**Background**

Drivers who run separate amplifiers want one dashboard unit that plays compact discs, receives FM and AM, and feeds those amplifiers. Thieves take such units, so it must look worthless once the driver has left. The maker is a car-audio firm that assembles by hand. Its plastics moulds open in one straight line, without side slides.

**Goals**

- Build 60,000 a year at a factory cost of about 60 euros.
- Play 120 mm discs to IEC 60908, read from radius 23 to 58 mm.
- Keep the disc entry covered except while a disc is changed. One press makes it ready within 3 s.
- Show a display of at least 75 x 17 mm, a volume control at least 28 mm across, and ten station keys at least 10 mm apart.
- Keys need no more than 3.5 N wherever the finger lands.
- What the driver takes away fits in 190 x 50 x 30 mm and comes free with 10 N or less.

**Constraints**

- Single bay to ISO 7736: case 178 x 50 mm. Depth behind the dashboard is 165 mm with fixed sockets, without plugs.
- No part of the unit reaches more than 50 mm in front of the dashboard at any time.
- The car's M5 x 0.8 thread-rolling screws enter each side 55 and 97 mm behind the front rim, 29 and 24.5 mm above the underside.
- Mass 1.6 kg or less.
- Supply 12 to 14.4 V, negative earth, with a fuse that changes from outside.
- Aerial plug to DIN 41585; front and rear phono outputs.
- A hand may push the front with 50 N while driving. Anything caught by outside moving parts is pushed with 15 N at most.
- No skipping at 1 g of vibration above 20 Hz.
- Cabin from -20 °C to 85 °C when parked.

**Design reasoning**

## A full front and nowhere for a slot

The display, the volume dial and ten keys at 11.1 mm pitch fill a front of 171 x 44.5 mm. The disc still has to pass it, and the entry must be covered in use. So the front itself becomes the door, and also the piece the driver takes away.

Sizes below count from the case's front rim and underside.

| Choice | Alternative | Why it loses | Chosen |
|---|---|---|---|
| Disc entry | Slot through a fixed front | The disc runs 41 mm up; the display glass reaches 42 mm and the key board 45 mm. The slot would also stay open | Slot behind a moving face |
| Face path | Hinge at the foot, top falling forward | The dial would swing 20 mm below the case, through the bay's lower edge | Foot runs out, top drops back |
| Main board | Beside the deck | The deck takes 126 of 170 mm inside; the board is 148 x 99 mm | Under the deck |
| Disc feed and clamping | One shared motor | Needs a change-over train | Two motors of one type |
| Case sheet | 1.5 mm chassis and cover | Adds about 0.39 kg to 1.45 kg, over the limit | 1.0 and 0.8 mm |

The thin chassis gets drawn collars at the car's screws. Sheet and collar together give the M5 thread 1.9 mm.

## Laying the face back

A steel slide pushes the foot of the face's base forward 43 mm. Two links hold the top, so the face lies back 72 degrees. Its front edge reaches about 43 mm out, and the disc passes about 2 mm above the dial's grips.

The slide runs on four greased rivets, 77 mm apart front to back. The slots beside the rack are 3.2 mm wide on 3 mm shoulders and do the guiding. Those on the other side are 3.9 mm, so the slide is steered from one side only.

When shut, the slots end against the rivets, so a push less than 41 mm up does not load the gears. With 50 N at the top edge, 47 mm up, the links share 50 x 41.5 / 24.6 = 84 N. Even on one link, with 3.2 mm² left beside the hole, that is 26 MPa. But they then draw the slide forward with 84.3 x 0.694 - 50 = 8.5 N, close to the clutch's 9 N; if it slips, their top pivots must go higher. Two foam cushions, squeezed from 4 to 2.8 mm, take up the pivots' play.

## Holding still, yet giving way

A brass worm drives an acetal double gear, a clutch and the rack. The worm's lead is 1.57 mm on a 5 mm pitch diameter, an angle of 5.7 degrees. At a friction of 0.15 it cannot be driven backwards, so the face stays put without current. Opening takes 106 motor turns, or 1.3 s at 5,000 rpm.

Sprung dogs in the clutch ride out if the face is blocked. The estimate is about 9 N at the slide, still to be tested.

## A face that goes in the pocket

The face hooks under two lugs at the right and swings home onto a sprung hook at the left. The release button pushes the hook aside. A plunger with 5.2 mm of spring squeeze at 1.28 N/mm pushes with 6.7 N and moves the face 4.5 mm, past the hook.

An edge-lit display and a low encoder keep the loose face to 25.4 mm over dial and pegs. The shells are PC-ABS, because plain ABS has little margin at 85 °C.

Price decides the keys. Ten number keys and a shift key are one moulding on thin arms, not eleven loose keys with guides and springs.

## The deck in 50 mm

From below come the main board at 5 mm, the deck floor at 19, the floating optical chassis at 31.5, the turntable at 38 and the disc path at 41. The lifted clamp ends at 48.9, under a cover whose inside is at 49.2.

A waisted silicone roller feeds the disc. A cam slider with 14 mm of travel then lowers the roller, lets the clamp down and frees the optical chassis. The clamp spring, 2.1 mm stretched at 2.43 N/mm, presses the disc with 5.1 x 24 / 59 = 2.1 N.

Shock memory is left out for cost, so the suspension has to do the work. Four springs and oil dampers carry an estimated 147 g at about 14 Hz. At 20 Hz, 1 g is a movement of 9,810 / (2π x 20)² = 0.62 mm. The floating part then moves up to about twice that against the deck, inside its 1.5 mm.

## Pieces for 60,000 a year

| Pieces | Material | Process | What it asks of the shape |
|---|---|---|---|
| Chassis, cover, base, deck frame, roller arm, optical chassis, clamp arm | Galvanised DX51D, 0.8 or 1.0 mm | Progressive die | One thickness, drawn collars |
| Slide | S355, 1.0 mm | Progressive die, zinc | Teeth no finer than the sheet |
| Links, top plate | DX51D, 1.0 mm | Blanking | Flat |
| Rear plate | Aluminium 5052, 1.5 mm | Blanking | Flat |
| Shells, sub panel, dial, keys | PC-ABS | Moulding; keys painted | Draft, windows under hooks |
| Windows, diffuser | PC | Moulding | Edge gates |
| Cam, small gears, bushes, guide, clamp | Acetal | Moulding | Cored hubs |
| Motor gears, clutch wheel | PA6 | Moulding | Unlike partner for acetal |
| Roller; damper bags | Silicone; EPDM | Pressed in moulds | Small undercuts only |
| Worm | Brass C360 | Turning | One set-up |
| Feed screw | Stainless 304 | Heading, thread rolling, turned rear journal | Run-out |
| Pivots | C10C steel | Cold heading, staking | Plain shoulders |
| Cushions | Foam | Die cutting | Flat strip |
| Springs; sled leaves | Spring steel; stainless 301 | Coiling; blanking | Preload as fitted |
| Circuit boards | FR4 | Etching, placing, reflow | Supports near the keys |

Motors, pick-up, display, encoder, switches, sensors, sockets, fuse and screws are bought.

## Building it by hand

1. The optical chassis is filled, then swung into the deck frame onto its dampers and springs. Cam, roller spring and top plate follow.
2. Slide, links and face drive go into the chassis, then the main board, sub panel and base.
3. The finished deck drops in from above. Rear plate, fuse and cover close the case.
4. The face is built separately and clicked on last.

## Check against the brief

| Target | Verdict |
|---|---|
| Case 178 x 50 mm | Met; screw heads sit in recesses |
| Depth 165 mm with sockets | Met as drawn: 164.7 mm over the rear screws' heads; the power and changer sockets, not in the model yet, must stay within 165 mm too. With their shoulders at the rear plate, the phono sleeves would reach 171 mm, the fuse 170 and the aerial socket 169. So all sit 6.5 mm further in on the main board, and the sleeves end at 154.5 + 10 = 164.5 mm. The rear windows pass phono plugs up to 12 mm across, and leave 3 mm under the fuse and 7 mm over it for a puller |
| 50 mm in front | Met by the unit, about 43 mm; an ejected disc itself stands out about 76 mm |
| Mass 1.6 kg | Not shown: 1.45 kg is an estimate; the steel frame called for below and the main board's parts are still to be added up |
| Car's M5 screws | Met: collars 55 and 97 mm back, 29 and 24.5 mm up, each side |
| Supply and fuse | Fuse met by layout: 12 W is 1 A at 12 V; the 3 A fuse pulls out at the rear. Supply not shown: the power socket and circuit are still to be drawn, for 12 to 14.4 V and negative earth |
| Aerial and phono outputs | Met by layout: a DIN 41585 socket and four phono sockets. FM and AM reception waits for the tuner's circuit |
| 120 mm discs, radius 23 to 58 mm | Met by layout: the slot is 122 mm wide and the pick-up covers 22 to 58.5 mm; playing is to be tested |
| Display, dial, key pitch | Met: 84 x 19.5, 32.6 and 11.1 mm |
| Covered entry | Met by the shut face, though it is not sealed; with the face away, a black base without display or keys covers it |
| Ready in 3 s | To be tested; 1.3 s at rated speed. Ejecting a disc adds 1.7 s at 60 rpm, 3.0 s in all; if the buyer counts that, the feed motor must be faster |
| Keys 3.5 N | To be tested; estimates are 3.1 N or less at the hinge ends and 1.8 N or less mid-key. Arms of 1.0 mm over 1.6 N switches would take about 4 to 5 N at the hinge ends of most keys. The switches are therefore of 1 N, and the arms, at 0.8 mm, have 0.8³ = 0.51 of the stiffness, so 5 N comes down to 5 x 1 / 1.6 = 3.1 N or less |
| Loose face 190 x 50 x 30 mm | Met, 171 x 44.5 x 25.4 mm |
| Release 10 N | To be tested; estimate 5.5 N |
| 50 N push, 15 N when blocked | 50 N to be tested, at the top edge too. 15 N **missed** by estimate: just before shutting, the face's upper half moves less than the slide and may push with more than 15 N; halfway up, at half the speed, 9 N becomes 18 N. The sub panel's rim must become a separate steel frame that gives way onto switches, which reverse the motor; its guides, springs and switch places have to be worked out, and its trip force and the overrun tested |
| Vibration, temperature | To be tested: play at 1 g from 20 Hz up, and all drives, keys and the release after -20 and 85 °C |
| No side slides | Met: all openings lie along the draw |
| 60,000 a year at 60 euros | Not costed, so quotes must be gathered; served by the one-piece key strip, shared gears and links, and no shock memory |

Other weak spots remain. The cam motor has no brake, so flats on the cam and gear drag hold it; that must be tested at 1 g. Near mid-feed the roller's ends touch the recorded side of the disc. If repeated feeding marks it, they must move out past 58 mm, which needs shorter bushes and a new place for the roller's gear. The chips' pin assignments must be checked against their data sheets before boards are ordered.

The model that follows still lacks the steel frame round the face, and that holds up its release. Next:

1. Closing: measure the push on a caught finger, at several heights.
2. Rear: lay the main board's parts and tracks round the sockets, and try common plugs and fuse pullers. The shut slide lies 0.9 mm under the fuse holder's outer pin, so the car's supply must come in at the inner one, and the pins may stand out no more than 1.2 mm under the board.
3. Keys: press sample mouldings at their hinge ends, over the stiffest switches supplied.

design.py (build123d, millimetres) builds the pieces and their assembly, and ends with product, the parts list, where each made piece names the folder of its shop programs. Its other words: bodies: what moves as one, the first standing still; joins: how the copies of a body hold; joints: a tree, each at 0 in the pose drawn; stops: copies that meet at the end of a range; loops: pins that close a linkage; couples: gears, screws, belts and cables; followers: pushed along until they touch; springs: their two ends; cables: drawn only; order: each copy with the way it comes from, and how far; show: about six seconds of the product at work; bends: pressed aside as the other moves; in_place: wound, tied or threaded where it sits; limbs: a latch, tab or flap that bends as part of its piece; yearly: how many are made in a year; spec: the ratings, loads, sizes and flows of such a product; turn: leaves its place by turning. Part 1 of 3:

FILE: design.py
"""Car CD player and FM/AM tuner with a motor-tilted, detachable face."""
from functools import cache
from math import acos, atan2, cos, degrees, dist, pi, radians, sin, sqrt, tan

from build123d import *


# Case. x runs across it, y back from the sub panel's rim, z up.
WIDTH, HEIGHT, DEPTH = 178, 50, 164.5
T, COVER_T, REAR_T = 1, 0.8, 1.5  # sheet thicknesses
RIM, RECESS = 6, 2.2
WALL = WIDTH / 2 - COVER_T - RECESS  # outside of the chassis
PANEL_Y, PANEL_T, REAR_Y, SOCKET_Y = 15, 1.6, 161, 154.5  # the sockets' shoulders lie inside the rear plate, so that the sleeves end with the cover
CLEAR, PILOT, COLLAR = 3, 2.1, 0.7  # holes for the 2.6 tapping screws
COVER_SCREWS = [(44, 18), (145, 12)]
MOUNTS, MOUNT_PILOT, MOUNT_COLLAR = [(55, 29), (97, 24.5)], 4.6, 0.9  # for the car's 5 x 8 thread-rolling screws, M5 x 0.8
PANEL_SCREWS = [(-58, 10), (58, 10)]
REAR_SCREWS = [(-75, 24), (79, 24)]
BOARD_Z, BOARD_T, BOARD_Y = 5, 1.6, (60, 159)  # main board, with the disc servo on it
BOARD_SCREWS = [(x, y) for x in (-54, 54) for y in (96, 143)]
SOCKETS = {"aerial": (-42, 14), "line": (-8, 50), "changer": (26.5, 14), "power": (45, 17), "fuse": (64, 14)}  # middle and width in the rear plate
SOCKET_PEGS = [(SOCKETS[name][0] + u, BOARD_Y[1] - 3.1) for name, u in (("changer", 0), ("power", -2.35), ("power", 2.35))]
PHONOS = [SOCKETS["line"][0] + 12.5 * (k - 1.5) for k in range(4)]  # front and rear line outputs
PHONO_PINS, AERIAL_PINS, FUSE_PINS, SOCKET_HOLE = [(0, -8.5), (0, -4)], [(0, -20), (0, -5)], [(-4, -6), (4, -6)], 1.3  # from the sockets' shoulders
PLUGS = {"face": (30, 76), "motors": (-63.5, 90), "pick-up": (-62, 114), "sensors": (-63.5, 138), "tilt": (-60, 154)}  # the deck's plugs go in beside it, from above

# Pivots: shoulder rivets, staked into one sheet, with the other turning on the shoulder
PIN, PIN_HEAD, PIN_TAIL, SHOULDER, PLAY = 3, 5, 2.2, 1.2, 0.1
SIDE_PLAY = 0.5  # where one stiff bent piece turns inside another
EYE = PIN + 2 * PLAY

# Face tilt, as (y, z)
FOOT, TOP, ANCHOR = (8.6, 5.5), (9.5, 40), (34, 14.6)  # slide to base, link to base, link to chassis
TRAVEL, ARM_X, SLIDE_Z = 43, 83, 1.9
BASE_Y, LINK = 3, dist(TOP, ANCHOR)
GUIDE_X, GUIDE_Y, CROSS_BAR, FLANGE_X = 76, (27, 104), (62, 80), 70.5  # greased; the front bosses carry a hand on the open face
GUIDES = [(x, y) for x in (-GUIDE_X, GUIDE_X) for y in GUIDE_Y]
MAGNET = (66, 133)  # two Hall switches on the main board see it at the ends of the travel
RACK_M, RACK_Z, RACK_SHIFT, MID_M, MID_Z, WORM_M, WORM_Z = 1, 12, 0.3, 0.6, (14, 36), 0.5, 36  # modules and teeth
WORM_D, WORM_L, WORM_BORE, HUB_L, HUB_D = 5, 12, 1.5, 13, 5
CLUTCH, MESH = (72, 16), 53  # the double gear stands at this angle from the clutch
GEAR = tuple(c + MID_M * sum(MID_Z) / 2 * f(radians(MESH)) for c, f in zip(CLUTCH, (cos, sin)))
HUB_X = T - WALL + 2 * PLAY
WORM_X, WORM_AXIS, MOTOR_Y = HUB_X + 9.2, GEAR[1] + (WORM_M * WORM_Z + WORM_D) / 2 + 2 * PLAY, 93
LOCK, LOCK_X, LOCK_SPRING, RELEASE_STROKE = (8.8, 17.5), -73.4, 26, 2
LUG_X, LUG_Z, LUG_W, CATCH_Y, SWING, CONTACTS = 72, (14, 35), 8, 1.15, 4, (30, 28)  # the face swings in about its lugs, by so many degrees
PEGS, PEG_D, PEG_L = [(-41, 11), (-41, 36)], 3.4, 5.5  # their cones centre the face before it meets the hook
EJECTOR, EJECTOR_D, EJECTOR_STROKE, EJECTOR_SEAT = (-59, 22), 6.2, 4.5, 13  # pushes the released face out past the hook
CUSHIONS, CUSHION, CUSHION_T, SQUEEZE = [(-56, 35), (56, 35)], (20, 6), 4, 1.2  # with 3 to 4 N each, they take up the play of the shut face
CUSHION_SEAT = BASE_Y + T + CUSHION_T - SQUEEZE

# Face, as (x, z) seen from the front; heights count forward from the rim of the sub panel.
FACE_W, FACE_Z, FACE_R, FRONT = 171, (2.5, 47), 4, 10
INSIDE, WINDOW_SEAT, FACE_WALL, KEY_BOARD, KEY_BOARD_T = 8.2, 9.3, 1.4, 1.8, 1.2
DIAL, DIAL_R, RING_R, RING_SEAT = (-56.5, 23), 16.3, 17.8, 13.3
DISPLAY, GLASS, GLASS_H = (-27.5, 57.5, 20, 39.5), (-30, 60, 18.5, 42), (4.9, 7.7)
LCD_PINS = [((GLASS[0] + GLASS[1]) / 2 + 2 * (k - 17.5), GLASS[3] + 0.3) for k in range(36)]
SENSOR, REMOTE_EYE, RELEASE, STEM = (64, 81, 36, 40.2), (79.3, 38.1), (-83, -71, 4.3, 7.5), (LOCK_X, 8)
KEY_GAP, KEY_BACK, KEY_IDLE, KEY_STROKE, SWITCH_H, BAR, ARM_T = 0.25, 6.4, 0.12, 0.2, 2.5, 1.4, 0.8
NUMBERS = [(-25.2 + 11.1 * k, 7.3) for k in range(10)]
SHIFT, SOUND, OFF, OPEN = (-36, 7.6), (-76, 40.3), (-41.5, 40.5), (68.5, 42.9)
OPEN_CAP = (62.5, 78.5, 43.6)
SEEKS = [(-78, DIAL[1] - 8.8), (-79.5, DIAL[1]), (-78, DIAL[1] + 8.8)]  # seek down, source, seek up
PAIRS, PAIR_KEYS = [(71, 19.5), (71, 29.5)], [(-5, 0), (5, 0)]
NUMBER_BAR, LEFT_BAR, OFF_BAR, PAIR_BAR, OPEN_BAR = 15.7, -66, -50.5, 6.9, 55.5  # the keys hinge on these
KEY_PEGS = {"Number keys": [(-30, NUMBER_BAR), (63, NUMBER_BAR)], "Left keys": [(LEFT_BAR, 18), (OFF_BAR, 36)], "Key pair": [(-2, PAIR_BAR), (2, PAIR_BAR)],
            "Open key": [(OPEN_BAR - 2.5, OPEN[1]), (OPEN_BAR, OPEN[1])], "Diffuser": [(DISPLAY[0] + 1, 30), (DISPLAY[1] - 1, 30)]}
FACE_SCREWS = [(-57.5, 42), (-57.5, 7.5), (-8.5, 12.7), (47, 12.7), (80.4, 24.5)]

# Deck, about the spindle's axis. Disc to IEC 60908: 120 x 1.2, hole 15, clamped between 26 and 33.
SPINDLE, DISC_D, DISC_T, DISC_HOLE = (10, 88), 120, 1.2, 15
DISC_Z, TABLE_Z, OPTICS_Z, DECK_Z, DECK_TOP, DECK_X = 41, 38, 31.5, 19, 45, 62.1
DECK_FEET, DECK_REAR = [(-54, -65.3), (54, -65.3)], [(-40, 26), (40, 26)]
TOP_SCREWS, GUIDE_PEGS, GUIDE_PEG, GUIDE_HEAD = [(x, -57) for x in (-68.5, 68.5)], [(x, -44) for x in (-45, 45)], 2.5, (4.2, 0.8)
DECK_M, DECK_GEARS, GEAR_W = 0.5, (30, 14), 4
CENTRES = DECK_M * sum(DECK_GEARS) / 2 + PLAY
ROLLER, ROLLER_D, ARM_PIVOT, ARM_TAB, WEB_Z = (-52, 36.4), (9.4, 11), (-30, 32), -47, 16
ARM_SPRING, ARM_PIN, ARM_SWING = (-66.5, ARM_TAB + 2.7), (-46, ARM_PIVOT[1]), 15.4  # the cam bears on a pin level with the pivot, so friction cannot wedge it
DISC_SENSORS, SENSOR_H = [(11, -59.5), (11, -45)], 1.7  # the first sees a disc come and clears when it is home; the second clears when it is out
FEED_MOTOR = (46, ROLLER[0], ROLLER[1] - CENTRES)
CAM_MOTOR, CAM_PINS, CAM_TRAVEL, CAM_X = (-12, 26), [(-20, 38), (36, 38)], 14, DECK_X + T + 1.6  # a motor of its own
CLAMP_PIVOT, CLAMP_Z, CLAMP_T, CLAMP_EAR, CLAMP_SPRING = (59, 41), 45.9, 0.8, 31, (54, 35)
CLAMP_FACE, PIP, CLAMP_WASHER = 43.6, 4.5, 3.65  # the lifted clamp's underside, and heights above it
CLAMP_SWING, CLAMP_Y = 4.26, 0.35  # the swing carries the clamp so far forward, onto the spindle's axis
FLOAT, FINGERS, FINGER_W, LEFT_FINGER = 1.5, (15, 52), 6, 23  # the optical chassis floats so far each way; rear edges of the fingers that stop and lock it
CAM_LUG, CAM_SWITCH_Z, SLED_SWITCH = (26, 30), 24.5, (15, 18.3)
LIMIT_OUT, LIMIT_STROKE, LIMIT_PRESS, LIMIT_AXIS, LIMIT_SCREW, LIMIT_PEG, LIMIT_EAR = 2.5, 2, 1.3, 2.6, -7.8, -3, 1  # limit switches
DECK_PILOT, DECK_CLEAR = 1.6, 2.2  # holes for the 2 mm tapping screws
DAMPERS, DAMPER_HOLE, DAMPER_H, CAP_T = [(-46, -11), (25, -11), (-46, 40), (52, 40)], 3, OPTICS_Z - DECK_Z - T, 0.9  # about the floating mass's centre
SCREW, SCREW_Y, SCREW_PITCH, JOURNAL = (-17, 26), (4, 69.5), 0.5, 2
LEAF_L, LEAF_W, LEAF_T, THRUST_SET, NUT_SET, NUT_Y = 11, 4, 0.2, 0.5, 0.3, -1.5  # one leaf presses the feed screw's end with 1 N, one its side with 0.6 N
LENS, PICK_UP_EDGE, BUSH_D, BUSH_L, BUSH_FLOOR, BARB, SPINDLE_L = (23, 58), 12, 5, 4.5, 1.3, T + PLAY, 6

XY, YZ, XZ = Plane.XY, Plane.YZ, Plane.XZ  # XZ looks forward, so its heights are -y
CUT = Mode.SUBTRACT
SIDES = (-1, 1)


# Sketches and features

def rect(u0, u1, v0, v1, r=0):
    with BuildSketch() as s, Locations(((u0 + u1) / 2, (v0 + v1) / 2)):
        RectangleRounded(abs(u1 - u0), abs(v1 - v0), r) if r else Rectangle(abs(u1 - u0), abs(v1 - v0))
    return s.sketch


def discs(points, d):
    with BuildSketch() as s:
        with Locations(*points):
            Circle(d / 2)
    return s.sketch


def slot(a, b, w):
    with BuildSketch() as s:
        SlotCenterPoint(((a[0] + b[0]) / 2, (a[1] + b[1]) / 2), b, w)
    return s.sketch


def shape(*corners):
    """An outline of corners (u, v) or (u, v, radius)."""
    with BuildSketch() as s:
        Polygon(*[c[:2] for c in corners], align=None)
        for u, v, r in (c for c in corners if len(c) > 2):
            fillet(s.vertices().sort_by_distance((u, v, 0))[0], r)
    return s.sketch


def prism(plane, sketch, start, end, mode=Mode.ADD, draft=0):
    """Extrudes a sketch on a plane from one height to another; draft narrows it on the way."""
    root = Plane(plane.offset(start).origin, z_dir=plane.z_dir * (end - start))
    solids = [Solid.extrude(plane.offset(start) * face, plane.z_dir * (end - start)) for face in sketch.faces()]
    add([s.draft(s.faces().sort_by(Axis(root.origin, root.z_dir))[1:-1], root, draft) if draft else s for s in solids], mode=mode)


def turned(*corners, at=(0, 0), mode=Mode.ADD):
    """Revolves an outline of (radius, z) about an upright axis."""
    revolve(Pos(*at) * (XZ * shape(*corners)).face(), Axis((*at, 0), (0, 0, 1)), mode=mode)


def folded(plane, path, start, end, t=T):
    """Sheet whose middle follows a path on the plane, bent with an inside radius of one thickness."""
    with BuildSketch() as section:
        with BuildLine():
            FilletPolyline(*path, radius=1.5 * t)
        trace(line_width=t)
    prism(plane, section.sketch, start, end)


def emboss(plane, outline, face, h, t=T):
    """Raises an outline by h from the sheet's face at that height, with walls at 45 degrees."""
    for sunk, mode in ((0, Mode.ADD), (t if h > 0 else -t, CUT)):
        prism(plane, outline, face + h - sunk, face - sunk, mode, draft=-45)


def collars(plane, spots, face, way, d=PILOT, h=COLLAR):
    """Holes for tapping screws, each with a collar drawn that way from the sheet's face at that height."""
    prism(plane, discs(spots, d + T), face, face + way * h)
    prism(plane, discs(spots, d), face - way * T, face + way * h, CUT)


def gear(m, z, shift=0, thin=0.12):
    """A 20 degree spur gear with a tooth on +u; thin is its share of the backlash, in modules."""
    involute = lambda r: tan(a := acos(min(m * z / 2 * cos(radians(20)) / r, 1))) - a
    half = lambda r: (pi / 2 - thin + 2 * shift * tan(radians(20))) / z + involute(m * z / 2) - involute(r)
    radii = [m * (z / 2 + shift + h) for h in (-1.25, 0, 1)]
    flanks = [[(r * cos(a := 2 * pi * k / z + s * half(r)), r * sin(a)) for r in radii[::-s]] for k in range(z) for s in SIDES]
    lands = [Edge.make_line(a[-1], b[0]) for a, b in zip(flanks, flanks[1:] + flanks[:1])]
    return Face(Wire([e for flank, land in zip(flanks, lands) for e in (Edge.make_three_point_arc(*flank), land)]))


def rack(m, first, count, line, up):
    """Corners of a rack's tooth gaps along +u, the first at that place; its teeth point up (1) or down (-1) from the pitch line."""
    wide = lambda h: m * (pi / 4 + 0.04 + h * tan(radians(20)))
    return [(first + k * pi * m + s * wide(h), line + up * h * m) for k in range(count) for s, h in ((-1, 1), (-1, -1.2), (1, -1.2), (1, 1))]


def d_shape(d, flat):
    return discs([(0, 0)], d) - rect(-d, d, flat - d / 2, d)


def tube(outer, inner, length):
    with BuildPart() as p:
        turned((inner / 2, 0), (outer / 2, 0), (outer / 2, length), (inner / 2, length))
    return p.part


# Case

def make_chassis():
    x, front, rear, mid = WALL - T / 2, PANEL_Y + PANEL_T + T / 2, REAR_Y - T / 2, T / 2
    with BuildPart() as p:
        folded(XZ, [(-x, 48), (-x, mid), (x, mid), (x, 48)], -20, -rear + 3)
        folded(YZ, [(26.3, DECK_Z - mid), (front, DECK_Z - mid), (front, mid), (22, mid)], 1 - FLANGE_X, FLANGE_X - 1)  # carries sub panel and deck
        for u, v in REAR_SCREWS:
            folded(YZ, [(rear - 5, mid), (rear, mid), (rear, v + 5)], u - 8 + 4 * (u < 0), u + 4 + 4 * (u < 0))
        prism(YZ, rect(MOTOR_Y - 4, MOTOR_Y + 19, WORM_AXIS - 9.5, HEIGHT), -WALL, T - WALL, CUT)
        folded(XY, [(-x, MOTOR_Y - 6), (-x, MOTOR_Y - mid), (WORM_X + 6, MOTOR_Y - mid)], WORM_AXIS - 8, 48)  # the face motor's seat
        prism(XZ, slot((WORM_X, WORM_AXIS), (WORM_X + 8, WORM_AXIS), 5.1), T - MOTOR_Y, -MOTOR_Y, CUT)  # the motor slides in with its worm on
        prism(XZ, discs([(WORM_X, WORM_AXIS + s * 5.5) for s in SIDES], 1.8), T - MOTOR_Y, -MOTOR_Y, CUT)
        prism(XY, Sketch() + [rect(u - 5, u + 5, v - 7.5, v + 7.5, 0.5) for u, v in BOARD_SCREWS], 0, T, CUT)
        for u, v in BOARD_SCREWS:  # tabs that carry the main board
            folded(YZ, [(v - 8, mid), (v - 5.5, mid), (v - 5.5, BOARD_Z - mid), (v + 3.5, BOARD_Z - mid)], u - 3.5, u + 3.5)
        for s in SIDES:
            emboss(YZ, discs([ANCHOR], 7), s * (WALL - T), s * (ARM_X + T + PLAY - WALL + T))
            collars(YZ, COVER_SCREWS, s * (WALL - T), -s)
            collars(YZ, MOUNTS, s * (WALL - T), -s, MOUNT_PILOT, MOUNT_COLLAR)
        emboss(XY, discs(GUIDES, 8), T, SLIDE_Z - PLAY - T)
        collars(XY, BOARD_SCREWS, BOARD_Z - T, -1)
        collars(XY, [(u + SPINDLE[0], v + SPINDLE[1]) for u, v in DECK_FEET], DECK_Z - T, -1)
        collars(XZ, PANEL_SCREWS, -PANEL_Y - PANEL_T - T, -1)
        collars(XZ, REAR_SCREWS, T - REAR_Y, 1)
        prism(XY, discs(GUIDES, PIN_TAIL), 0, BOARD_Z, CUT)
        prism(YZ, discs([ANCHOR], PIN_TAIL), -WALL, WALL, CUT)
        prism(YZ, discs([CLUTCH, GEAR], PIN_TAIL), -WALL, T - WALL, CUT)
        prism(XZ, rect(CONTACTS[0] - 10, CONTACTS[0] + 10, 6, 13, 2), -PANEL_Y, -19, CUT)  # the sub panel's smaller window keeps the cable off its edge
    return p.part


def make_cover():
    x, z = (WIDTH - COVER_T) / 2, HEIGHT - COVER_T / 2
    with BuildPart() as p:
        folded(XZ, [(-x, 0.5), (-x, z), (x, z), (x, 0.5)], -RIM - PLAY, -DEPTH, COVER_T)
        fields = [*(rect(s * 72.5, s * 82, 84, 146, 1) for s in SIDES), *(rect(u - 6, u + 6, 138, 158, 1) for u in range(-60, 61, 15))]
        emboss(XY, Sketch() + fields, HEIGHT - COVER_T, -0.5, COVER_T)  # stiffening fields
        prism(XY, discs([(-66, 92 + 9 * k) for k in range(4)], 3.5), HEIGHT - COVER_T, HEIGHT, CUT)  # vents
        for s in SIDES:
            seats = rect(35, 61, 14.5, 35, 3) + discs(MOUNTS[1:], 8) + discs(COVER_SCREWS[1:], 6.5)
            emboss(YZ, seats, s * (WIDTH / 2 - COVER_T), -s * RECESS, COVER_T)  # keeps the screw heads inside the bay
        openings = discs(COVER_SCREWS, CLEAR) + discs(MOUNTS, 5.5) + discs([(63.5, 40), (145, 34)], 5) + rect(14, 20, 18, 31, 1)
        prism(YZ, openings, -WIDTH, WIDTH, CUT)
    return p.part


def make_rear_plate():
    with BuildPart() as p:
        prism(XY, rect(-88, 88, 0, HEIGHT - COVER_T - PLAY, 1.5), 0, REAR_T)
        prism(XY, discs(REAR_SCREWS + [(u + SPINDLE[0], v) for u, v in DECK_REAR], CLEAR), 0, REAR_T, CUT)
        prism(XY, Sketch() + [rect(u - w / 2, u + w / 2, BOARD_Z, DECK_Z, 1) for u, w in SOCKETS.values()], 0, REAR_T, CUT)  # the plugs go in through these
        prism(XY, Sketch() + [slot((10 * k, 35), (10 * k, 43), 3) for k in range(-5, 6)], 0, REAR_T, CUT)  # vents
    return p.part


def panel_recess():
    return rect(-86.2, 86.2, 1.4, 48.3, 1)


def cushions(grow=0):
    w, h = CUSHION[0] / 2 + grow, CUSHION[1] / 2 + grow
    return Sketch() + [rect(u - w, u + w, v - h, v + h, 1) for u, v in CUSHIONS]


def make_sub_panel():
    back = -PANEL_Y - PANEL_T
    with BuildPart() as p:
        prism(XY, rect(-WIDTH / 2, WIDTH / 2, 0, HEIGHT, 1.2), -RIM, 0, draft=0.6)
        fillet(p.faces().sort_by(Axis.Z)[-1].edges(), 0.5)
        prism(XY, rect(-84.5, 84.5, 0.2, HEIGHT - COVER_T, 0.5), -RIM, back, draft=0.6)
        prism(XY, panel_recess(), 0, back, CUT, draft=0.6)
        prism(XY, rect(-80.5, 80.5, 4.5, 48.7) + rect(1 - FLANGE_X, FLANGE_X - 1, 1.2, 4.5), -PANEL_Y, back)  # the slide's arms and the links pass its ends
        prism(XY, cushions(0.8), -PANEL_Y, -CUSHION_SEAT, draft=1)  # the cushions close on these
        prism(XY, cushions(-0.6), back, -CUSHION_SEAT - PANEL_T, CUT, draft=1)
        for s in SIDES:
            prism(XY, rect(s * 20.5, s * 29.5, HEIGHT - 0.7, HEIGHT + 1), 0, -3, CUT)  # notches for the trim frame
            prism(XY, rect(s * 88, s * 90, 17.5, 32.5), 0, 1 - RIM, CUT, draft=0.6)
        mouth = rect(SPINDLE[0] - DISC_D / 2 - 2, SPINDLE[0] + DISC_D / 2 + 2, DISC_Z - 1.7, DISC_Z + DISC_T + 1.7, 2)
        prism(XY, mouth, -PANEL_Y, back, CUT, draft=30)  # disc slot
        prism(XY, discs(PANEL_SCREWS, CLEAR) + rect(CONTACTS[0] - 9, CONTACTS[0] + 9, 7, 12, 2), -PANEL_Y, back, CUT)
    return p.part


def main_board_outline():
    return rect(-68, 80, *BOARD_Y, 2) - discs(BOARD_SCREWS, CLEAR)


def make_main_board():
    sockets = [*((x, PHONO_PINS) for x in PHONOS), (SOCKETS["aerial"][0], AERIAL_PINS), (SOCKETS["fuse"][0], FUSE_PINS)]
    with BuildPart() as p:
        prism(XY, main_board_outline() - discs(SOCKET_PEGS, 3) - discs([(x + u, SOCKET_Y + v) for x, pins in sockets for u, v in pins], SOCKET_HOLE), 0, BOARD_T)
    return p.part


# Face tilt and lock

def rivet(length):
    with BuildPart() as p:
        tail, head = PIN_TAIL / 2, PIN_HEAD / 2
        turned((0, -T - 0.5), (1.6, -T - 0.5, 0.3), (1.6, -T), (tail, -T), (tail, 0), (PIN / 2, 0), (PIN / 2, length), (head, length), (head, length + 0.8, 0.3), (0, length + 0.8))
    return p.part


def make_pivot_rivet():
    return rivet(SHOULDER)


def make_long_rivet():
    return rivet(T + 2 * SIDE_PLAY)


def make_gear_pin():
    return rivet(HUB_L + 4 * PLAY)


def make_cam_pin():
    return rivet(CAM_X + 2 - DECK_X + 2 * SIDE_PLAY + PLAY)


RACK_LINE = CLUTCH[1] - RACK_M * (RACK_Z / 2 + RACK_SHIFT) - 1.5 * PLAY

def make_slide():
    x, z, front, end = ARM_X + T / 2, SLIDE_Z + T / 2, GUIDE_Y[0] - 5.5, GUIDE_Y[1] + TRAVEL + 5
    low, high, (y, h) = SLIDE_Z + 2 * T, RACK_LINE + RACK_M, FOOT
    with BuildPart() as p:
        folded(XZ, [(-x, low + 1), (-x, z), (x, z), (x, low + 1)], -front, -end)
        prism(XY, rect(-FLANGE_X, FLANGE_X, 0, CROSS_BAR[0], 3) + rect(-63, 63, CROSS_BAR[1], end + 9, 5), 0, low, CUT)  # leaves a flange along each arm
        nose = [(front - 1.5, low), (16, h - 3.2), (y - 3.2, h - 3.2, 3), (y - 3.2, h + 3.2, 3), (22, high)]
        for s, teeth in ((-1, rack(RACK_M, CLUTCH[0] - pi * RACK_M, 17, RACK_LINE, 1)), (1, [])):
            prism(YZ, shape(*nose, *teeth, (end - 24, high), (end - 16, low + 3), (end, low + 3), (end, low)) - discs([FOOT], EYE), s * ARM_X, s * (ARM_X + T))
            half = PIN / 2 + (PLAY if s < 0 else 0.45)  # only the slots beside the rack guide, so the slide cannot cock; the ends of all stop it
            for pin in GUIDE_Y:
                prism(XY, rect(s * GUIDE_X - half, s * GUIDE_X + half, pin - PIN / 2, pin + TRAVEL + PIN / 2, 1.4), 0, low, CUT)
    return p.part


def make_link():
    with BuildPart() as p:
        prism(XY, slot((0, 0), (LINK, 0), 6.4) - discs([(0, 0), (LINK, 0)], EYE), 0, T)
    return p.part


def make_base():
    x, y, tab, lug = ARM_X - PLAY - T / 2, BASE_Y + T / 2, LOCK_X - 1.5 - PLAY - T / 2, CATCH_Y - T / 2
    leg, seat = EJECTOR[0] + 8.5, EJECTOR_SEAT + T / 2
    cheek = shape((0, FOOT[1] - 3), (FOOT[0] + 3, FOOT[1] - 3, 3), (TOP[0] + 3.2, TOP[1] + 4, 3), (0, TOP[1] + 4))
    with BuildPart() as p:
        folded(XY, [(-x, 14), (-x, y), (x, y), (x, 14)], 0, HEIGHT)
        prism(YZ, cheek - discs([FOOT, TOP], PIN_TAIL), -WIDTH, WIDTH, Mode.INTERSECT)
        holes = rect(tab - 2.5, tab + 10, 5.5, LOCK[1] + 5.5, 0.5) + discs(PEGS, PEG_D + 2 * PLAY) + Pos(*CONTACTS) * rect(-14.15, 14.15, -3.15, 3.15, 0.5)
        holes += discs([EJECTOR], EJECTOR_D + 2 * PLAY) + rect(leg - 2.5, leg + 22, EJECTOR[1] - 5.2, EJECTOR[1] + 5.2, 0.5)
        prism(XZ, holes + [rect(LUG_X - 4.5, LUG_X + 6.5, v - LUG_W / 2 - 1.5, v + LUG_W / 2 + 1.5, 0.5) for v in LUG_Z], 0, -BASE_Y - T, CUT)
        folded(XY, [(tab - 3, y), (tab, y), (tab, LOCK[0] + 3.2)], LOCK[1] - 4, LOCK[1] + 4)
        prism(YZ, discs([LOCK], PIN_TAIL), tab - T, tab + T, CUT)
        folded(XY, [(leg - 3, y), (leg, y), (leg, seat), (EJECTOR[0] - 3.7, seat)], EJECTOR[1] - 3.7, EJECTOR[1] + 3.7)  # carries the ejector's spring
        collars(XZ, [EJECTOR], -EJECTOR_SEAT, 1)
        for v in LUG_Z:
            folded(XY, [(LUG_X + 7, y), (LUG_X + 5.2, y), (LUG_X + 2.35, lug), (LUG_X - 2, lug)], v - LUG_W / 2, v + LUG_W / 2)  # lugs for the face's right end
    return p.part


def make_lock_arm():
    (y, z), back = LOCK, BASE_Y + T
    hook = [(5.6, z - 1), (CATCH_Y, z - 1), (CATCH_Y, z), (0.9, z), (-0.3, z - 1.7), (-0.3, z - 3.2), (5.6, z - 3.2, 0.8)]
    foot = [(5.6, 10.5), (BASE_Y + 0.1, 9.5), (BASE_Y + 0.1, 7), (back, 7), (back, 4.4), (6.4, 4.4), (y + 3.6, z - 2, 3)]
    tail = [(y + 4.4, LOCK_SPRING + 2), (y + 2.2, LOCK_SPRING + 2), (y + 2.2, z + 4.5, 1), (5.6, z + 3.4, 2)]
    with BuildPart() as p:
        prism(XY, shape(*hook, *foot, *tail) - discs([LOCK], EYE), -1.5, 1.5)
        prism(XY, discs([LOCK], PIN_HEAD + 0.4), T - 1.5, 1.5, CUT)
        prism(XY, rect(y, y + 3, LOCK_SPRING - 0.7, LOCK_SPRING + 0.7), -0.7, 0.7)  # the spring's spigot
    return p.part


def make_ejector():
    r, flange = EJECTOR_D / 2, T + EJECTOR_STROKE
    with BuildPart() as p:
        turned((0, 0), (r - 0.06, 0, 0.6), (r, flange), (r + 0.9, flange), (r + 0.9, flange + 1), (r - 0.82, flange + 1), (r - 0.88, T), (0, T))  # its flange stops on the base
    return p.part


def make_cushion():  # soft microcellular urethane, drawn free
    with BuildPart() as p:
        prism(XY, rect(-CUSHION[0] / 2, CUSHION[0] / 2, -CUSHION[1] / 2, CUSHION[1] / 2, 1), 0, CUSHION_T)
    return p.part


def make_worm():
    lead, tip, root = pi * WORM_M, WORM_D / 2 + WORM_M, WORM_D / 2 - 1.25 * WORM_M
    half = lambda r: lead / 4 + 0.08 + (r - WORM_D / 2) * tan(radians(20))
    gap = XZ * shape((root, -half(root)), (tip + 0.1, -half(tip + 0.1)), (tip + 0.1, half(tip + 0.1)), (root, half(root))).face()
    groove = Solid.sweep(gap, Wire([Edge.make_helix(lead, lead, root)]), is_frenet=True)
    with BuildPart() as p:
        turned((WORM_BORE / 2, 0), (tip, 0), (tip, WORM_L), (WORM_BORE / 2, WORM_L))  # pressed on the knurl of the motor's shaft
        for k in range(-5, 5):
            add(Pos(0, 0, WORM_L / 2 + k * lead) * groove, mode=CUT)
    return p.part


def make_double_gear():
    wheel = WORM_X - HUB_X
    with BuildPart() as p:
        prism(XY, discs([(0, 0)], HUB_D + 0.6), 4, 0, draft=1)
        prism(XY, gear(MID_M, MID_Z[0]), 4, wheel - 1)
        prism(XY, gear(WORM_M, WORM_Z, thin=0.25), wheel - 1, wheel + 1)
        prism(XY, discs([(0, 0)], HUB_D + 0.6), wheel + 1, HUB_L)
        bore(HUB_L)
    return p.part


def bore(length):
    """A running bore, drafted from both ends."""
    for end in (0, length):
        prism(XY, discs([(0, 0)], PIN + 0.15), length / 2, end, CUT, draft=-0.5)


DOGS, DOG_DRAFT = [(6.3 * cos(k * pi / 3), 6.3 * sin(k * pi / 3)) for k in range(6)], 55  # they ride out of their seats if the face is blocked
CLUTCH_TURN = MESH + (90 + MESH) * MID_Z[0] / MID_Z[1] + 180 / MID_Z[1]  # in mesh with the double gear


def make_clutch_pinion():
    with BuildPart() as p:
        prism(XY, gear(RACK_M, RACK_Z, RACK_SHIFT), 0, 3)
        prism(XY, discs([(0, 0)], 17), 3, 4.5)
        prism(XY, discs(DOGS, 2.4), 4.5, 5, draft=DOG_DRAFT)
        prism(XY, discs([(0, 0)], HUB_D + 0.15), 4.5, HUB_L, draft=0.5)
        bore(HUB_L)
    return p.part


def make_clutch_wheel():
    with BuildPart() as p:
        prism(XY, gear(MID_M, MID_Z[1]) - discs([(0, 0)], HUB_D + 0.35), 0, 2.5)
        prism(XY, Rot(0, 0, -90 - CLUTCH_TURN) * discs(DOGS, 2.45), 0, 0.6, CUT, draft=DOG_DRAFT)
    return p.part


# Face

def face_body(inset=0, front=FRONT, r=2.5):
    with BuildPart() as p:
        prism(XY, rect(inset - FACE_W / 2, FACE_W / 2 - inset, FACE_Z[0] + inset, FACE_Z[1] - inset, FACE_R - inset), 0, front, draft=1)
        fillet(p.faces().sort_by(Axis.Z)[-1].edges(), r)
    return p.part


@cache
def face_outside():
    with BuildPart() as p:
        add(face_body())
        bevel = Plane((0, 43, FRONT), x_dir=(1, 0, 0), z_dir=(0, sin(radians(20)), cos(radians(20))))
        prism(bevel, rect(-41, 95, -5, 10), 0, 2, CUT, draft=-75)  # the top edge falls away to the right of the dial
    return p.part


def panel_outline():
    with BuildSketch() as s:
        with BuildLine():
            edge = Polyline((-36.3, 42), (82.6, 42), (82.6, 10.9), (-31, 10.9))
            RadiusArc(edge @ 1, edge @ 0, 70)
        make_face()
        fillet(s.vertices(), 3)
    return s.sketch


def display_outline(grow):
    u0, u1, v0, v1, r = *DISPLAY, 1 + grow
    return shape((u0 + 1 - grow, v0 - grow, r), (u1 + grow, v0 - grow, r), (u1 + grow, v1 + grow, r), (u0 - grow, v1 + grow, r))


def left_cap(k, grow=0):
    low, high = [(-12.2, -5.6), (-5.1, 5.1), (5.6, 12.2)][k]
    with BuildSketch() as s:
        add(discs([DIAL], 2 * (27 + grow)) - discs([DIAL], 2 * (RING_R + 1.2 - grow)))
        add(rect(-90, DIAL[0], DIAL[1] + low - grow, DIAL[1] + high + grow), mode=Mode.INTERSECT)
        fillet(s.vertices(), 0.8)
    return s.sketch


def oval(spot, w, h, grow=0):
    return slot((spot[0] - (w - h) / 2, spot[1]), (spot[0] + (w - h) / 2, spot[1]), h + 2 * grow)


def number_cap(spot, grow=0):
    return rect(spot[0] - 4.6 - grow, spot[0] + 4.6 + grow, spot[1] - 3 - grow, spot[1] + 3 + grow, 0.8 + grow)


def make_face_shell():
    g, panel = KEY_GAP, FRONT + 0.7
    left = rect(-90, DIAL[0], DIAL[1] - 12.2 - g, DIAL[1] + 12.2 + g) & discs([DIAL], 2 * (27 + g)) - discs([DIAL], 2 * (RING_R + 1.2 - g))
    with BuildPart() as p:
        add(face_outside())
        turned((DIAL_R + 0.6, 7), (20.3, 7), (20.2, FRONT), (RING_R + 0.3, 13), (DIAL_R + 0.7, 13), at=DIAL)  # collar round the dial
        add(face_body(FACE_WALL, INSIDE, 2.2), mode=CUT)
        prism(XY, panel_outline(), FRONT, panel, draft=20)
        prism(XY, display_outline(1.5), panel, WINDOW_SEAT, CUT)
        prism(XY, rect(*SENSOR, 1.5), panel, WINDOW_SEAT, CUT)
        prism(XY, display_outline(0) + discs([DIAL], 10) + discs([REMOTE_EYE], 3) + [oval(spot, 20, 4.2, g) for spot in PAIRS], panel, INSIDE, CUT)
        holes = [left, discs([SHIFT], 3.6 + 2 * g), oval(SOUND, 9.5, 4.4, g), oval(OFF, 6, 4.4, g), rect(RELEASE[0] - g, RELEASE[1] + g, RELEASE[2] - g, RELEASE[3] + g, 1)]
        prism(XY, Sketch() + holes + [number_cap(spot, g) for spot in NUMBERS], 5.5, 14, CUT, draft=-0.5)
        prism(XY, rect(OPEN_CAP[0] - g, OPEN_CAP[1] + g, OPEN_CAP[2] - g, HEIGHT), 0, FRONT, CUT, draft=-0.5)
        prism(XY, discs(FACE_SCREWS, 4.2), INSIDE, KEY_BOARD, draft=0.5)
        prism(XY, discs(FACE_SCREWS, 1.65), KEY_BOARD, INSIDE - 0.1, CUT, draft=0.5)
    return p.part


def back_cover_inside():
    return rect(FACE_WALL - FACE_W / 2, FACE_W / 2 - FACE_WALL, FACE_Z[0] + FACE_WALL, FACE_Z[1] - FACE_WALL, FACE_R - FACE_WALL)


def make_back_cover():
    board, floor = KEY_BOARD - KEY_BOARD_T, 1.5 - BASE_Y
    with BuildPart() as p:
        prism(XY, rect(-FACE_W / 2, FACE_W / 2, *FACE_Z, FACE_R), 0, -BASE_Y, draft=8)
        prism(XY, back_cover_inside(), 0, floor + 0.5, CUT, draft=8)
        prism(XY, back_cover_inside() & rect(-WIDTH, LUG_X + 7.5, 0, HEIGHT), 0, floor, CUT, draft=8)
        for rib in (rect(-40, 64, 6.8, 7.9), rect(-80, -78.9, 12, 41), rect(61, 62.1, 16, 43), rect(-54, -46, 28, 29.1)):
            prism(XY, rib, floor, board)  # behind the keys
        prism(XY, rect(-78.3, -76.5, 5.8, 10), floor, KEY_BACK - 0.6 - RELEASE_STROKE, draft=1)  # stops the release button
        for spot in FACE_SCREWS:
            turned((0, floor), (3.3, floor), (3.1, board), (0, board), at=spot)
        prism(XY, discs(FACE_SCREWS, 4.2), -BASE_Y, board - 1.2, CUT)
        prism(XY, discs(FACE_SCREWS, 2.3) + discs([STEM], 2.8), -BASE_Y, board, CUT)
        catch, windows = rect(LOCK_X - 2, LOCK_X + 2, LOCK[1] - 5.5, LOCK[1] - 0.9, 0.4), Pos(*CONTACTS) * rect(-16, 18.5, -4.5, 4.5, 0.5)
        prism(XY, catch, floor - 0.5, -BASE_Y, CUT, draft=-35)  # leads the hook in
        prism(XY, catch + windows + [rect(LUG_X, LUG_X + 7.5, v - LUG_W / 2 - 0.4, v + LUG_W / 2 + 0.4, 0.4) for v in LUG_Z], -BASE_Y, floor, CUT)
        prism(XZ, shape((LUG_X, -BASE_Y), (LUG_X + 15, -BASE_Y), (LUG_X + 15, 15 * tan(radians(SWING)) - BASE_Y)), 0, -HEIGHT, CUT)  # lets the face swing about the lugs
        for spot in PEGS:
            turned((0, -BASE_Y), (PEG_D / 2, -BASE_Y), (PEG_D / 2 - 0.04, 3 - BASE_Y - PEG_L), (0.4, -BASE_Y - PEG_L), (0, -BASE_Y - PEG_L), at=spot)
    return p.part


def make_window():  # covers the display only; the dark panel round it is the shell's
    with BuildPart() as p:
        prism(XY, display_outline(1.25), WINDOW_SEAT, FRONT + 0.7)
    return p.part


def make_sensor_window():  # a black grade that passes the remote control's infrared light
    u0, u1, v0, v1 = SENSOR
    with BuildPart() as p:
        prism(XY, rect(u0 + 0.15, u1 - 0.15, v0 + 0.15, v1 - 0.15, 1.4), WINDOW_SEAT, FRONT + 0.6)
    return p.part


def make_dial():
    with BuildPart() as p:
        turned((0, 15.7), (7, 15.9, 9), (12.6, 16.7, 1.5), (DIAL_R, 14.6), (DIAL_R, RING_SEAT), (DIAL_R + 0.3, RING_SEAT), (DIAL_R + 0.35, 10.6),
               (DIAL_R - 1.2, 10.6), (DIAL_R - 1.35, 13.6), (12, 15), (4.4, 14.3), (4.3, 9), (0, 9))
        prism(XY, d_shape(5.9, 4.4), 9, 14.4, CUT)  # tight on the encoder's 6 mm flatted shaft
        with PolarLocations(10.6, 8), Locations((0, 0, 16.1)):
            Sphere(0.8)
        prism(XY, Sketch() + [Rot(0, 0, 45 * k) * slot((13.2, 0), (15.2, 0), 1.2) for k in range(8)], 14.6, 16.1, draft=5)  # grips
    return p.part


def make_dial_ring():
    with BuildPart() as p:
        turned((DIAL_R + 0.08, RING_SEAT), (RING_R, RING_SEAT), (RING_R, 14.7, 0.7), (DIAL_R + 0.08, 14.7, 0.3))
    return p.part


def cap(outline, top):
    with BuildPart() as p:
        prism(XY, outline, KEY_BACK, top, draft=1)
        fillet(p.faces().sort_by(Axis.Z)[-1].edges(), 0.5)
    return p.part


def keys(name, caps, pockets=None, roof=0):
    """Caps on thin arms, with a stem just clear of each switch. The bars stand between shell and key board, on pegs."""
    with BuildPart() as p:
        add(caps)
        if pockets:
            prism(XY, pockets, KEY_BACK, roof, CUT, draft=1)
        prism(XY, Sketch() + [slot(spot, root, 1.4) for spot, root in HINGES[name]], KEY_BACK, KEY_BACK + ARM_T)
        prism(XY, discs([spot for spot, _ in HINGES[name]], 2), KEY_BACK, KEY_BOARD + SWITCH_H + KEY_IDLE, draft=1)
        for u0, v0, u1, v1 in KEY_BARS[name]:
            bar = rect(u0 - BAR / 2, u1 + BAR / 2, v0 - BAR / 2, v1 + BAR / 2)
            prism(XY, bar, KEY_BACK, INSIDE)
            prism(XY, bar, KEY_BACK, KEY_BOARD, draft=0.6)
        prism(XY, discs(KEY_PEGS[name], 1.1), KEY_BOARD, KEY_BOARD - KEY_BOARD_T)
    return Part([FACE * p.part.solid()])


HINGES = {  # each key's switch, and the root of its arm
    "Number keys": [(spot, (spot[0], NUMBER_BAR)) for spot in [SHIFT, *NUMBERS]],
    "Left keys": [*((spot, (LEFT_BAR, spot[1])) for spot in [*SEEKS, SOUND]), (OFF, (OFF_BAR, OFF[1]))],
    "Key pair": [(spot, (spot[0], PAIR_BAR)) for spot in PAIR_KEYS],
    "Open key": [(OPEN, (OPEN_BAR, OPEN[1]))],
}
KEY_BARS = {  # from (x, z) to (x, z)
    "Number keys": [(SHIFT[0] - 1, NUMBER_BAR, NUMBERS[-1][0] + 1, NUMBER_BAR)],
    "Left keys": [(LEFT_BAR, SEEKS[0][1] - 1, LEFT_BAR, SOUND[1] + 1), (LEFT_BAR, 34, OFF_BAR, 34), (OFF_BAR, 34, OFF_BAR, OFF[1] + 1)],
    "Key pair": [(PAIR_KEYS[0][0] - 0.1, PAIR_BAR, PAIR_KEYS[1][0] + 0.1, PAIR_BAR)],
    "Open key": [(OPEN_BAR - 2.5, OPEN[1], OPEN_BAR, OPEN[1])],
}


def make_number_keys():
    with BuildPart() as key:
        add(cap(number_cap((0, 0)), FRONT + 1))
        prism(XY, oval((0, -1.6), 6, 1.1), FRONT + 1, FRONT + 1.3, draft=10)  # a ridge for the finger
    caps = [cap(discs([SHIFT], 3.6), FRONT + 1.2), *(Pos(*spot) * key.part for spot in NUMBERS)]
    return keys("Number keys", caps, *key_pockets("Number keys"))


def key_pockets(name):
    """The caps are cored on both sides of their stems: outline, and height of the roof."""
    if name == "Left keys":
        return Sketch() + [offset(left_cap(k), -1.2) - rect(-90, DIAL[0], v - 1, v + 1) for k, (_, v) in enumerate(SEEKS)], FRONT + 0.8
    spots, half, roof = (NUMBERS, 1.8, FRONT - 0.5) if name == "Number keys" else (PAIR_KEYS, 0.9, FRONT + 0.7)
    return Sketch() + [rect(u + s * 1.2, u + s * 3.4, v - half, v + half, 0.5) for u, v in spots for s in SIDES], roof


def make_left_keys():
    caps = [*(cap(left_cap(k), top) for k, top in enumerate((12.2, 13, 12.2))), cap(oval(SOUND, 9.5, 4.4), FRONT + 1.2), cap(oval(OFF, 6, 4.4), FRONT + 1.2)]
    return keys("Left keys", caps, *key_pockets("Left keys"))


def make_key_pair():
    caps = [cap(oval((0, 0), 20, 4.2) & rect(s * 0.4, s * 11, -3, 3), FRONT + 2.2) for s in SIDES]
    return keys("Key pair", caps, *key_pockets("Key pair"))


def make_open_key():
    (left, right, low), skirt = OPEN_CAP, FACE_Z[1] - 1.2
    with BuildPart() as key:
        prism(YZ, shape((low, KEY_BACK), (skirt, KEY_BACK), (skirt + 0.1, 0.9), (HEIGHT, 0.9), (HEIGHT, FRONT + 1), (low, FRONT + 1)), left, right)
        add(Pos(0, 0, 0.3) * face_outside(), mode=Mode.INTERSECT)
        prism(XY, rect(OPEN_BAR - 2, OPEN[0] + 1.5, OPEN[1] - BAR / 2, low + 0.8), KEY_BACK, KEY_BACK + ARM_T)  # wide, as the finger twists this arm
    return keys("Open key", [key.part])


def make_release_button():
    with BuildPart() as p:
        add(cap(rect(*RELEASE, 0.8), FRONT + RELEASE_STROKE + 0.2))
        prism(XY, rect(-80, RELEASE[1] + 0.5, 6.2, STEM[1] + 2.2, 0.8), INSIDE, KEY_BACK - 0.6)  # stops on the shell
        prism(XY, discs([STEM], 2.6), KEY_BACK - 0.6, -BASE_Y, draft=0.5)
    return p.part


def make_diffuser():
    u0, u1, v0, v1 = DISPLAY
    with BuildPart() as p:
        prism(XY, rect(u0 - 1, u1 + 1, v0 - 1, v1 + 1, 1), GLASS_H[0], KEY_BOARD, draft=1)
        prism(XY, discs(KEY_PEGS["Diffuser"], 1.1), KEY_BOARD, KEY_BOARD - KEY_BOARD_T)
    return p.part


PEG_HOLES = [(u + a, v + b) for name, spots in KEY_PEGS.items() for a, b in (PAIRS if name == "Key pair" else [(0, 0)]) for u, v in spots]


def key_board_outline():
    edge = shape((-83.6, 11, 1), (-70, 11, 1), (-70, 4.3, 1), (83.6, 4.3, 2.2), (83.6, 45.2, 2.2), (-83.6, 45.2, 2.2))
    return edge - discs(FACE_SCREWS, 2.2) - discs(PEG_HOLES, 1.2)


ENCODER_PINS = [(DIAL[0] + u, DIAL[1] - 7.5) for u in (-2.5, 0, 2.5)]
ENCODER_LUGS = [(DIAL[0] + s * 5.6, DIAL[1]) for s in SIDES]


def make_key_board():
    with BuildPart() as p:
        prism(XY, key_board_outline() - discs(LCD_PINS, 0.8) - discs(ENCODER_PINS, 1) - discs(ENCODER_LUGS, 2.2), 0, KEY_BOARD_T)
    return p.part


# Deck

def motor_holes(u, v):
    return discs([(u, v)], 4.2) + discs([(u + s * 4.5, v) for s in SIDES], 1.8)


def limit_holes(place):
    """A pilot hole with its collar, and a hole for the peg, under a limit switch."""
    collars(Plane(place), [(LIMIT_SCREW, 0)], -T, -1, DECK_PILOT)
    prism(Plane(place), discs([(LIMIT_PEG, 0)], 1.6), 0, -T, CUT)

def make_deck_frame():
    x, z, rear = DECK_X + T / 2, DECK_Z + T / 2, REAR_Y - SPINDLE[1] - T / 2
    gate = lambda y, top: rect(y - FINGER_W - FLOAT, y + FLOAT, OPTICS_Z - FLOAT, top, 0.5)
    with BuildPart() as p:
        folded(XZ, [(-x, DECK_TOP), (-x, z), (x, z), (x, DECK_TOP)], 69, 3 - rear)
        folded(YZ, [(rear - 5, z), (rear, z), (rear, DECK_REAR[0][1] + 4)], -48, 48)
        prism(XZ, rect(SCREW[0] + LEAF_L - 4, SCREW[0] + LEAF_L + 4, SCREW[1] - 3.5, HEIGHT, 2), T - rear, -T - rear, CUT)  # room for the thrust leaf's screw
        prism(YZ, rect(-70, -37.5, DECK_TOP - 3, HEIGHT) + rect(-61.5, -25.5, 0, DECK_Z + 3.5, 1), -WIDTH, WIDTH, CUT)  # room for the roller arm
        prism(YZ, rect(ARM_PIN[0] - 2.5, ARM_PIN[0] + 3, DECK_Z, ARM_PIN[1] + 3, 2) + [gate(y, HEIGHT) for y in FINGERS], DECK_X, WIDTH, CUT)
        prism(YZ, gate(LEFT_FINGER, OPTICS_Z + T + FLOAT), -DECK_X, -WIDTH, CUT)
        for s in SIDES:
            folded(XZ, [(s * x, DECK_TOP - 4), (s * x, DECK_TOP - T / 2), (s * 72, DECK_TOP - T / 2)], 62, 39)
        for spot in CAM_PINS:
            emboss(YZ, discs([spot], 6.5), DECK_X + T, CAM_X - PLAY - DECK_X - T)
        prism(YZ, discs(CAM_PINS, PIN_TAIL) + motor_holes(*CAM_MOTOR), DECK_X, CAM_X, CUT)
        prism(YZ, discs([ARM_PIVOT], PIN_TAIL), -WIDTH, WIDTH, CUT)
        prism(XY, rect(-38, 17, -21, 66, 5) + rect(-49, 49, -70, -50) + discs(DAMPERS, DAMPER_HOLE) + discs(DECK_FEET, CLEAR), DECK_Z, DECK_Z + T, CUT)
        prism(XY, discs([ARM_SPRING], 1.5), DECK_TOP - T, DECK_TOP, CUT)
        collars(XY, TOP_SCREWS, DECK_TOP - T, -1)
        collars(XZ, DECK_REAR, T / 2 - rear, 1)
        for place in LIMITS[:2]:
            limit_holes(place)
    return p.part


def make_top_plate():
    with BuildPart() as p:
        prism(XY, shape((-72, -62, 2), (72, -62, 2), (72, -52, 2), (55, -39, 2), (-55, -39, 2), (-72, -52, 2)) + rect(-45, 45, -64.5, -50, 2), 0, T)
        prism(XY, discs(TOP_SCREWS, CLEAR) + discs(GUIDE_PEGS, GUIDE_PEG + 0.4) + [Pos(*spot) * rect(-1.5, 1.5, -3, 3, 0.8) for spot in DISC_SENSORS], 0, T, CUT)
    return p.part


def make_disc_guide():
    face, top = DISC_Z + DISC_T, DECK_TOP
    with BuildPart() as p:
        prism(XY, rect(-61.8, 61.8, -62, -40, 0.5) + rect(-45, 45, -64, -50, 1), top, top - 1.4)
        for s in SIDES:
            prism(XY, shape((s * 61.8, -61.5), (s * 61.1, -61.5), (s * 60.7, -57), (s * 60.7, -40), (s * 60.2, 6), (s * 61.8, 6)), top, DISC_Z + 0.1, draft=0.6)  # rails that centre the disc
        for x in (5, 17, 29, 38, 50, 58):
            for s in SIDES:
                prism(YZ, shape((-61.9, top - 1.4), (-58.7, face, 2), (-49, face, 4), (-42, top - 1.4)), s * x - 0.6, s * x + 0.6)  # ribs that touch the label side
        for spot in DISC_SENSORS:
            prism(XY, Pos(*spot) * rect(-6.6, 6.6, -4, 4), top - 1.4, face + 0.4, draft=50)
            prism(XY, Pos(*spot) * rect(-2.1, 2.1, -1.6, 1.6), top, top - SENSOR_H - PLAY, CUT)  # the top plate shuts the sensor in
            prism(XY, Pos(*spot) * rect(-1.6, 1.6, -1.2, 1.2), top, face, CUT)
        prism(XY, discs(GUIDE_PEGS, GUIDE_PEG), top, top + T)
        prism(XY, discs(GUIDE_PEGS, GUIDE_HEAD[0]), top + T, top + T + GUIDE_HEAD[1])  # staked hot over the top plate
    return p.part


def make_roller_arm():
    x, z, (y, h), (py, pz), (mx, my, mz) = DECK_X - SIDE_PLAY - T / 2, WEB_Z + T / 2, ROLLER, ARM_PIVOT, FEED_MOTOR
    front, low, rears = y - 7, WEB_Z + 2 * T, (ARM_TAB - 2, ARM_TAB + 6)
    tab = [(-57, ARM_TAB + 12, 2), (-63.5, ARM_TAB + 5.5, 1), (-69.5, ARM_TAB + 5.5, 1), (-69.5, ARM_TAB, 1), (-58, ARM_TAB)]  # for the spring
    with BuildPart() as p:
        prism(XY, shape((-58, front), (58, front), (58, ARM_TAB + 12, 2), *tab), WEB_Z, WEB_Z + T)
        prism(XY, discs([ARM_SPRING], 1.5) + rect(mx - 14, mx + 3, front - 2, ARM_TAB + 4, 0.5), WEB_Z, WEB_Z + T, CUT)
        for s, rear in zip(SIDES, rears):
            cheek = shape((front, low), (rear, low), (rear, 27.3, 1), (py + 3.5, pz - 4, 3), (py + 3.5, pz + 3.6, 3), (y - 4.5, h + 4.7, 4), (front, 28))
            folded(XZ, [(s * (x - 4), z), (s * x, z), (s * x, low + 1)], -front, -rear)
            prism(YZ, cheek - discs([ROLLER], BUSH_D) - discs([ARM_PIVOT], EYE), s * (x - T / 2), s * (x + T / 2))
        prism(YZ, discs([ARM_PIN], PIN_TAIL) + slot((front, mz), (my + 4.5, mz), 3.6), x - T, x + T, CUT)  # the slot passes the screwdriver, and the ram for the gear
        folded(XZ, [(mx + 5, z), (mx + T / 2, z), (mx + T / 2, mz + 4.5)], -front, -my - 7)  # the feed motor's seat
        prism(YZ, motor_holes(my, mz), mx, mx + T, CUT)
    return p.part


SHAFT_L = 2 * (DECK_X - 2 * SIDE_PLAY - BUSH_FLOOR)


def make_roller_shaft():
    with BuildPart() as p:
        Cylinder(PIN / 2, SHAFT_L)  # knurled under its gear
    return p.part


def make_roller():
    waist, end = (d / 2 for d in ROLLER_D)
    with BuildPart() as p:
        turned((PIN / 2, -48), (end, -48, 0.6), (waist, 0), (end, 48, 0.6), (PIN / 2, 48))  # waisted, so that it touches the disc at two spots only
    return p.part


def bush(*bore):
    r = BUSH_D / 2
    with BuildPart() as p:
        turned((r + 0.04, 0), (r + 0.04, BARB), (r + 0.15, BARB), (r - 0.1, BUSH_L), *bore)  # the barb catches behind the sheet
    return p.part


def make_shaft_bush():
    return bush((1.64, BUSH_L), (1.6, BUSH_FLOOR), (0, BUSH_FLOOR), (0, 0))


def make_screw_bush():  # the front one centres the feed screw's cone in its mouth
    return bush((JOURNAL / 2 + 0.6, BUSH_L), (JOURNAL / 2 + 0.1, BUSH_L - 0.5), (JOURNAL / 2 + 0.06, 0))


def make_motor_gear():
    with BuildPart() as p:
        prism(XY, gear(DECK_M, DECK_GEARS[0]), 0, GEAR_W)
        turned((2.9, GEAR_W), (3, 1.6), (5.2, 1.6), (5.3, GEAR_W), mode=CUT)
        prism(XY, d_shape(2.9, 2.4), 0, GEAR_W, CUT)
    return p.part


def make_shaft_gear():
    with BuildPart() as p:
        prism(XY, gear(DECK_M, DECK_GEARS[1]) - discs([(0, 0)], PIN - 0.08), 0, GEAR_W)
    return p.part


CAM_LINE = CAM_MOTOR[1] + DECK_M * DECK_GEARS[0] / 2 + PLAY


def fork(y):
    """Corners of the jaws that lock the finger whose rear edge lies there, before the clamp is lifted."""
    mouth, low, high = y - CAM_TRAVEL + FLOAT, OPTICS_Z - PLAY, OPTICS_Z + T + PLAY
    return [(mouth - FINGER_W - 2 * FLOAT - 0.3, high + FLOAT), (mouth, high + FLOAT), (mouth + 3.5, high), (y + 0.5, high), (y + 0.5, low), (mouth + 3.5, low), (mouth, low - FLOAT), (mouth, low - 3.9, 1)]


def make_cam_slider():  # greased
    (y, z), edge, jaw, lift, rear = ARM_PIN, CAM_LINE - DECK_M, OPTICS_Z - 4, FINGERS[0], FINGERS[1] + 3.5
    drop = z + PIN / 2 - (ARM_PIVOT[0] - y) * sin(radians(ARM_SWING))
    nose = [(y - 15, 41.8, 2), (y - 15, drop, 1), (y - 11.5, drop, 3), (y - 0.7, z + 2.7), (y + 4, z + 2.7, 1), (y + 6, edge)]  # lowers the roller, and holds it down on a flat
    teeth = [*rack(DECK_M, CAM_MOTOR[0] - 11 * pi * DECK_M, 14, CAM_LINE, -1), (CAM_MOTOR[0] + 4.2, edge)]
    lug = [(CAM_LUG[0], jaw, 1), (CAM_LUG[0], CAM_SWITCH_Z - 2, 1), (CAM_LUG[1], CAM_SWITCH_Z - 2, 1)]  # presses a switch at each end
    ramp = [(rear, jaw, 1), (rear, 42.8, 2), (lift + 4, 42.8), (lift + 4, CLAMP_Z, 1), (lift - 3.3, CLAMP_Z, 2), (lift - 13.5, 40.5), (lift - 24, 40.5), (lift - 28, 41.8)]  # lowers the clamp
    with BuildPart() as p:
        prism(XY, shape(*nose, *teeth, *fork(FINGERS[0]), *lug, *fork(FINGERS[1]), *ramp), 0, 2)
        prism(XY, shape((teeth[0][0] - 1, edge + 2), (teeth[0][0] - 1, edge), *teeth, (teeth[-1][0], edge + 2)), 2, GEAR_W)  # the rack is as wide as its gear
        for y, z in CAM_PINS:
            prism(XY, rect(y - CAM_TRAVEL - PIN / 2, y + PIN / 2, z - EYE / 2, z + EYE / 2, 1.4), 0, 2, CUT)
            prism(XY, slot((y - CAM_TRAVEL, z), (y, z), PIN_HEAD + 0.4), T, 2, CUT)
    return p.part
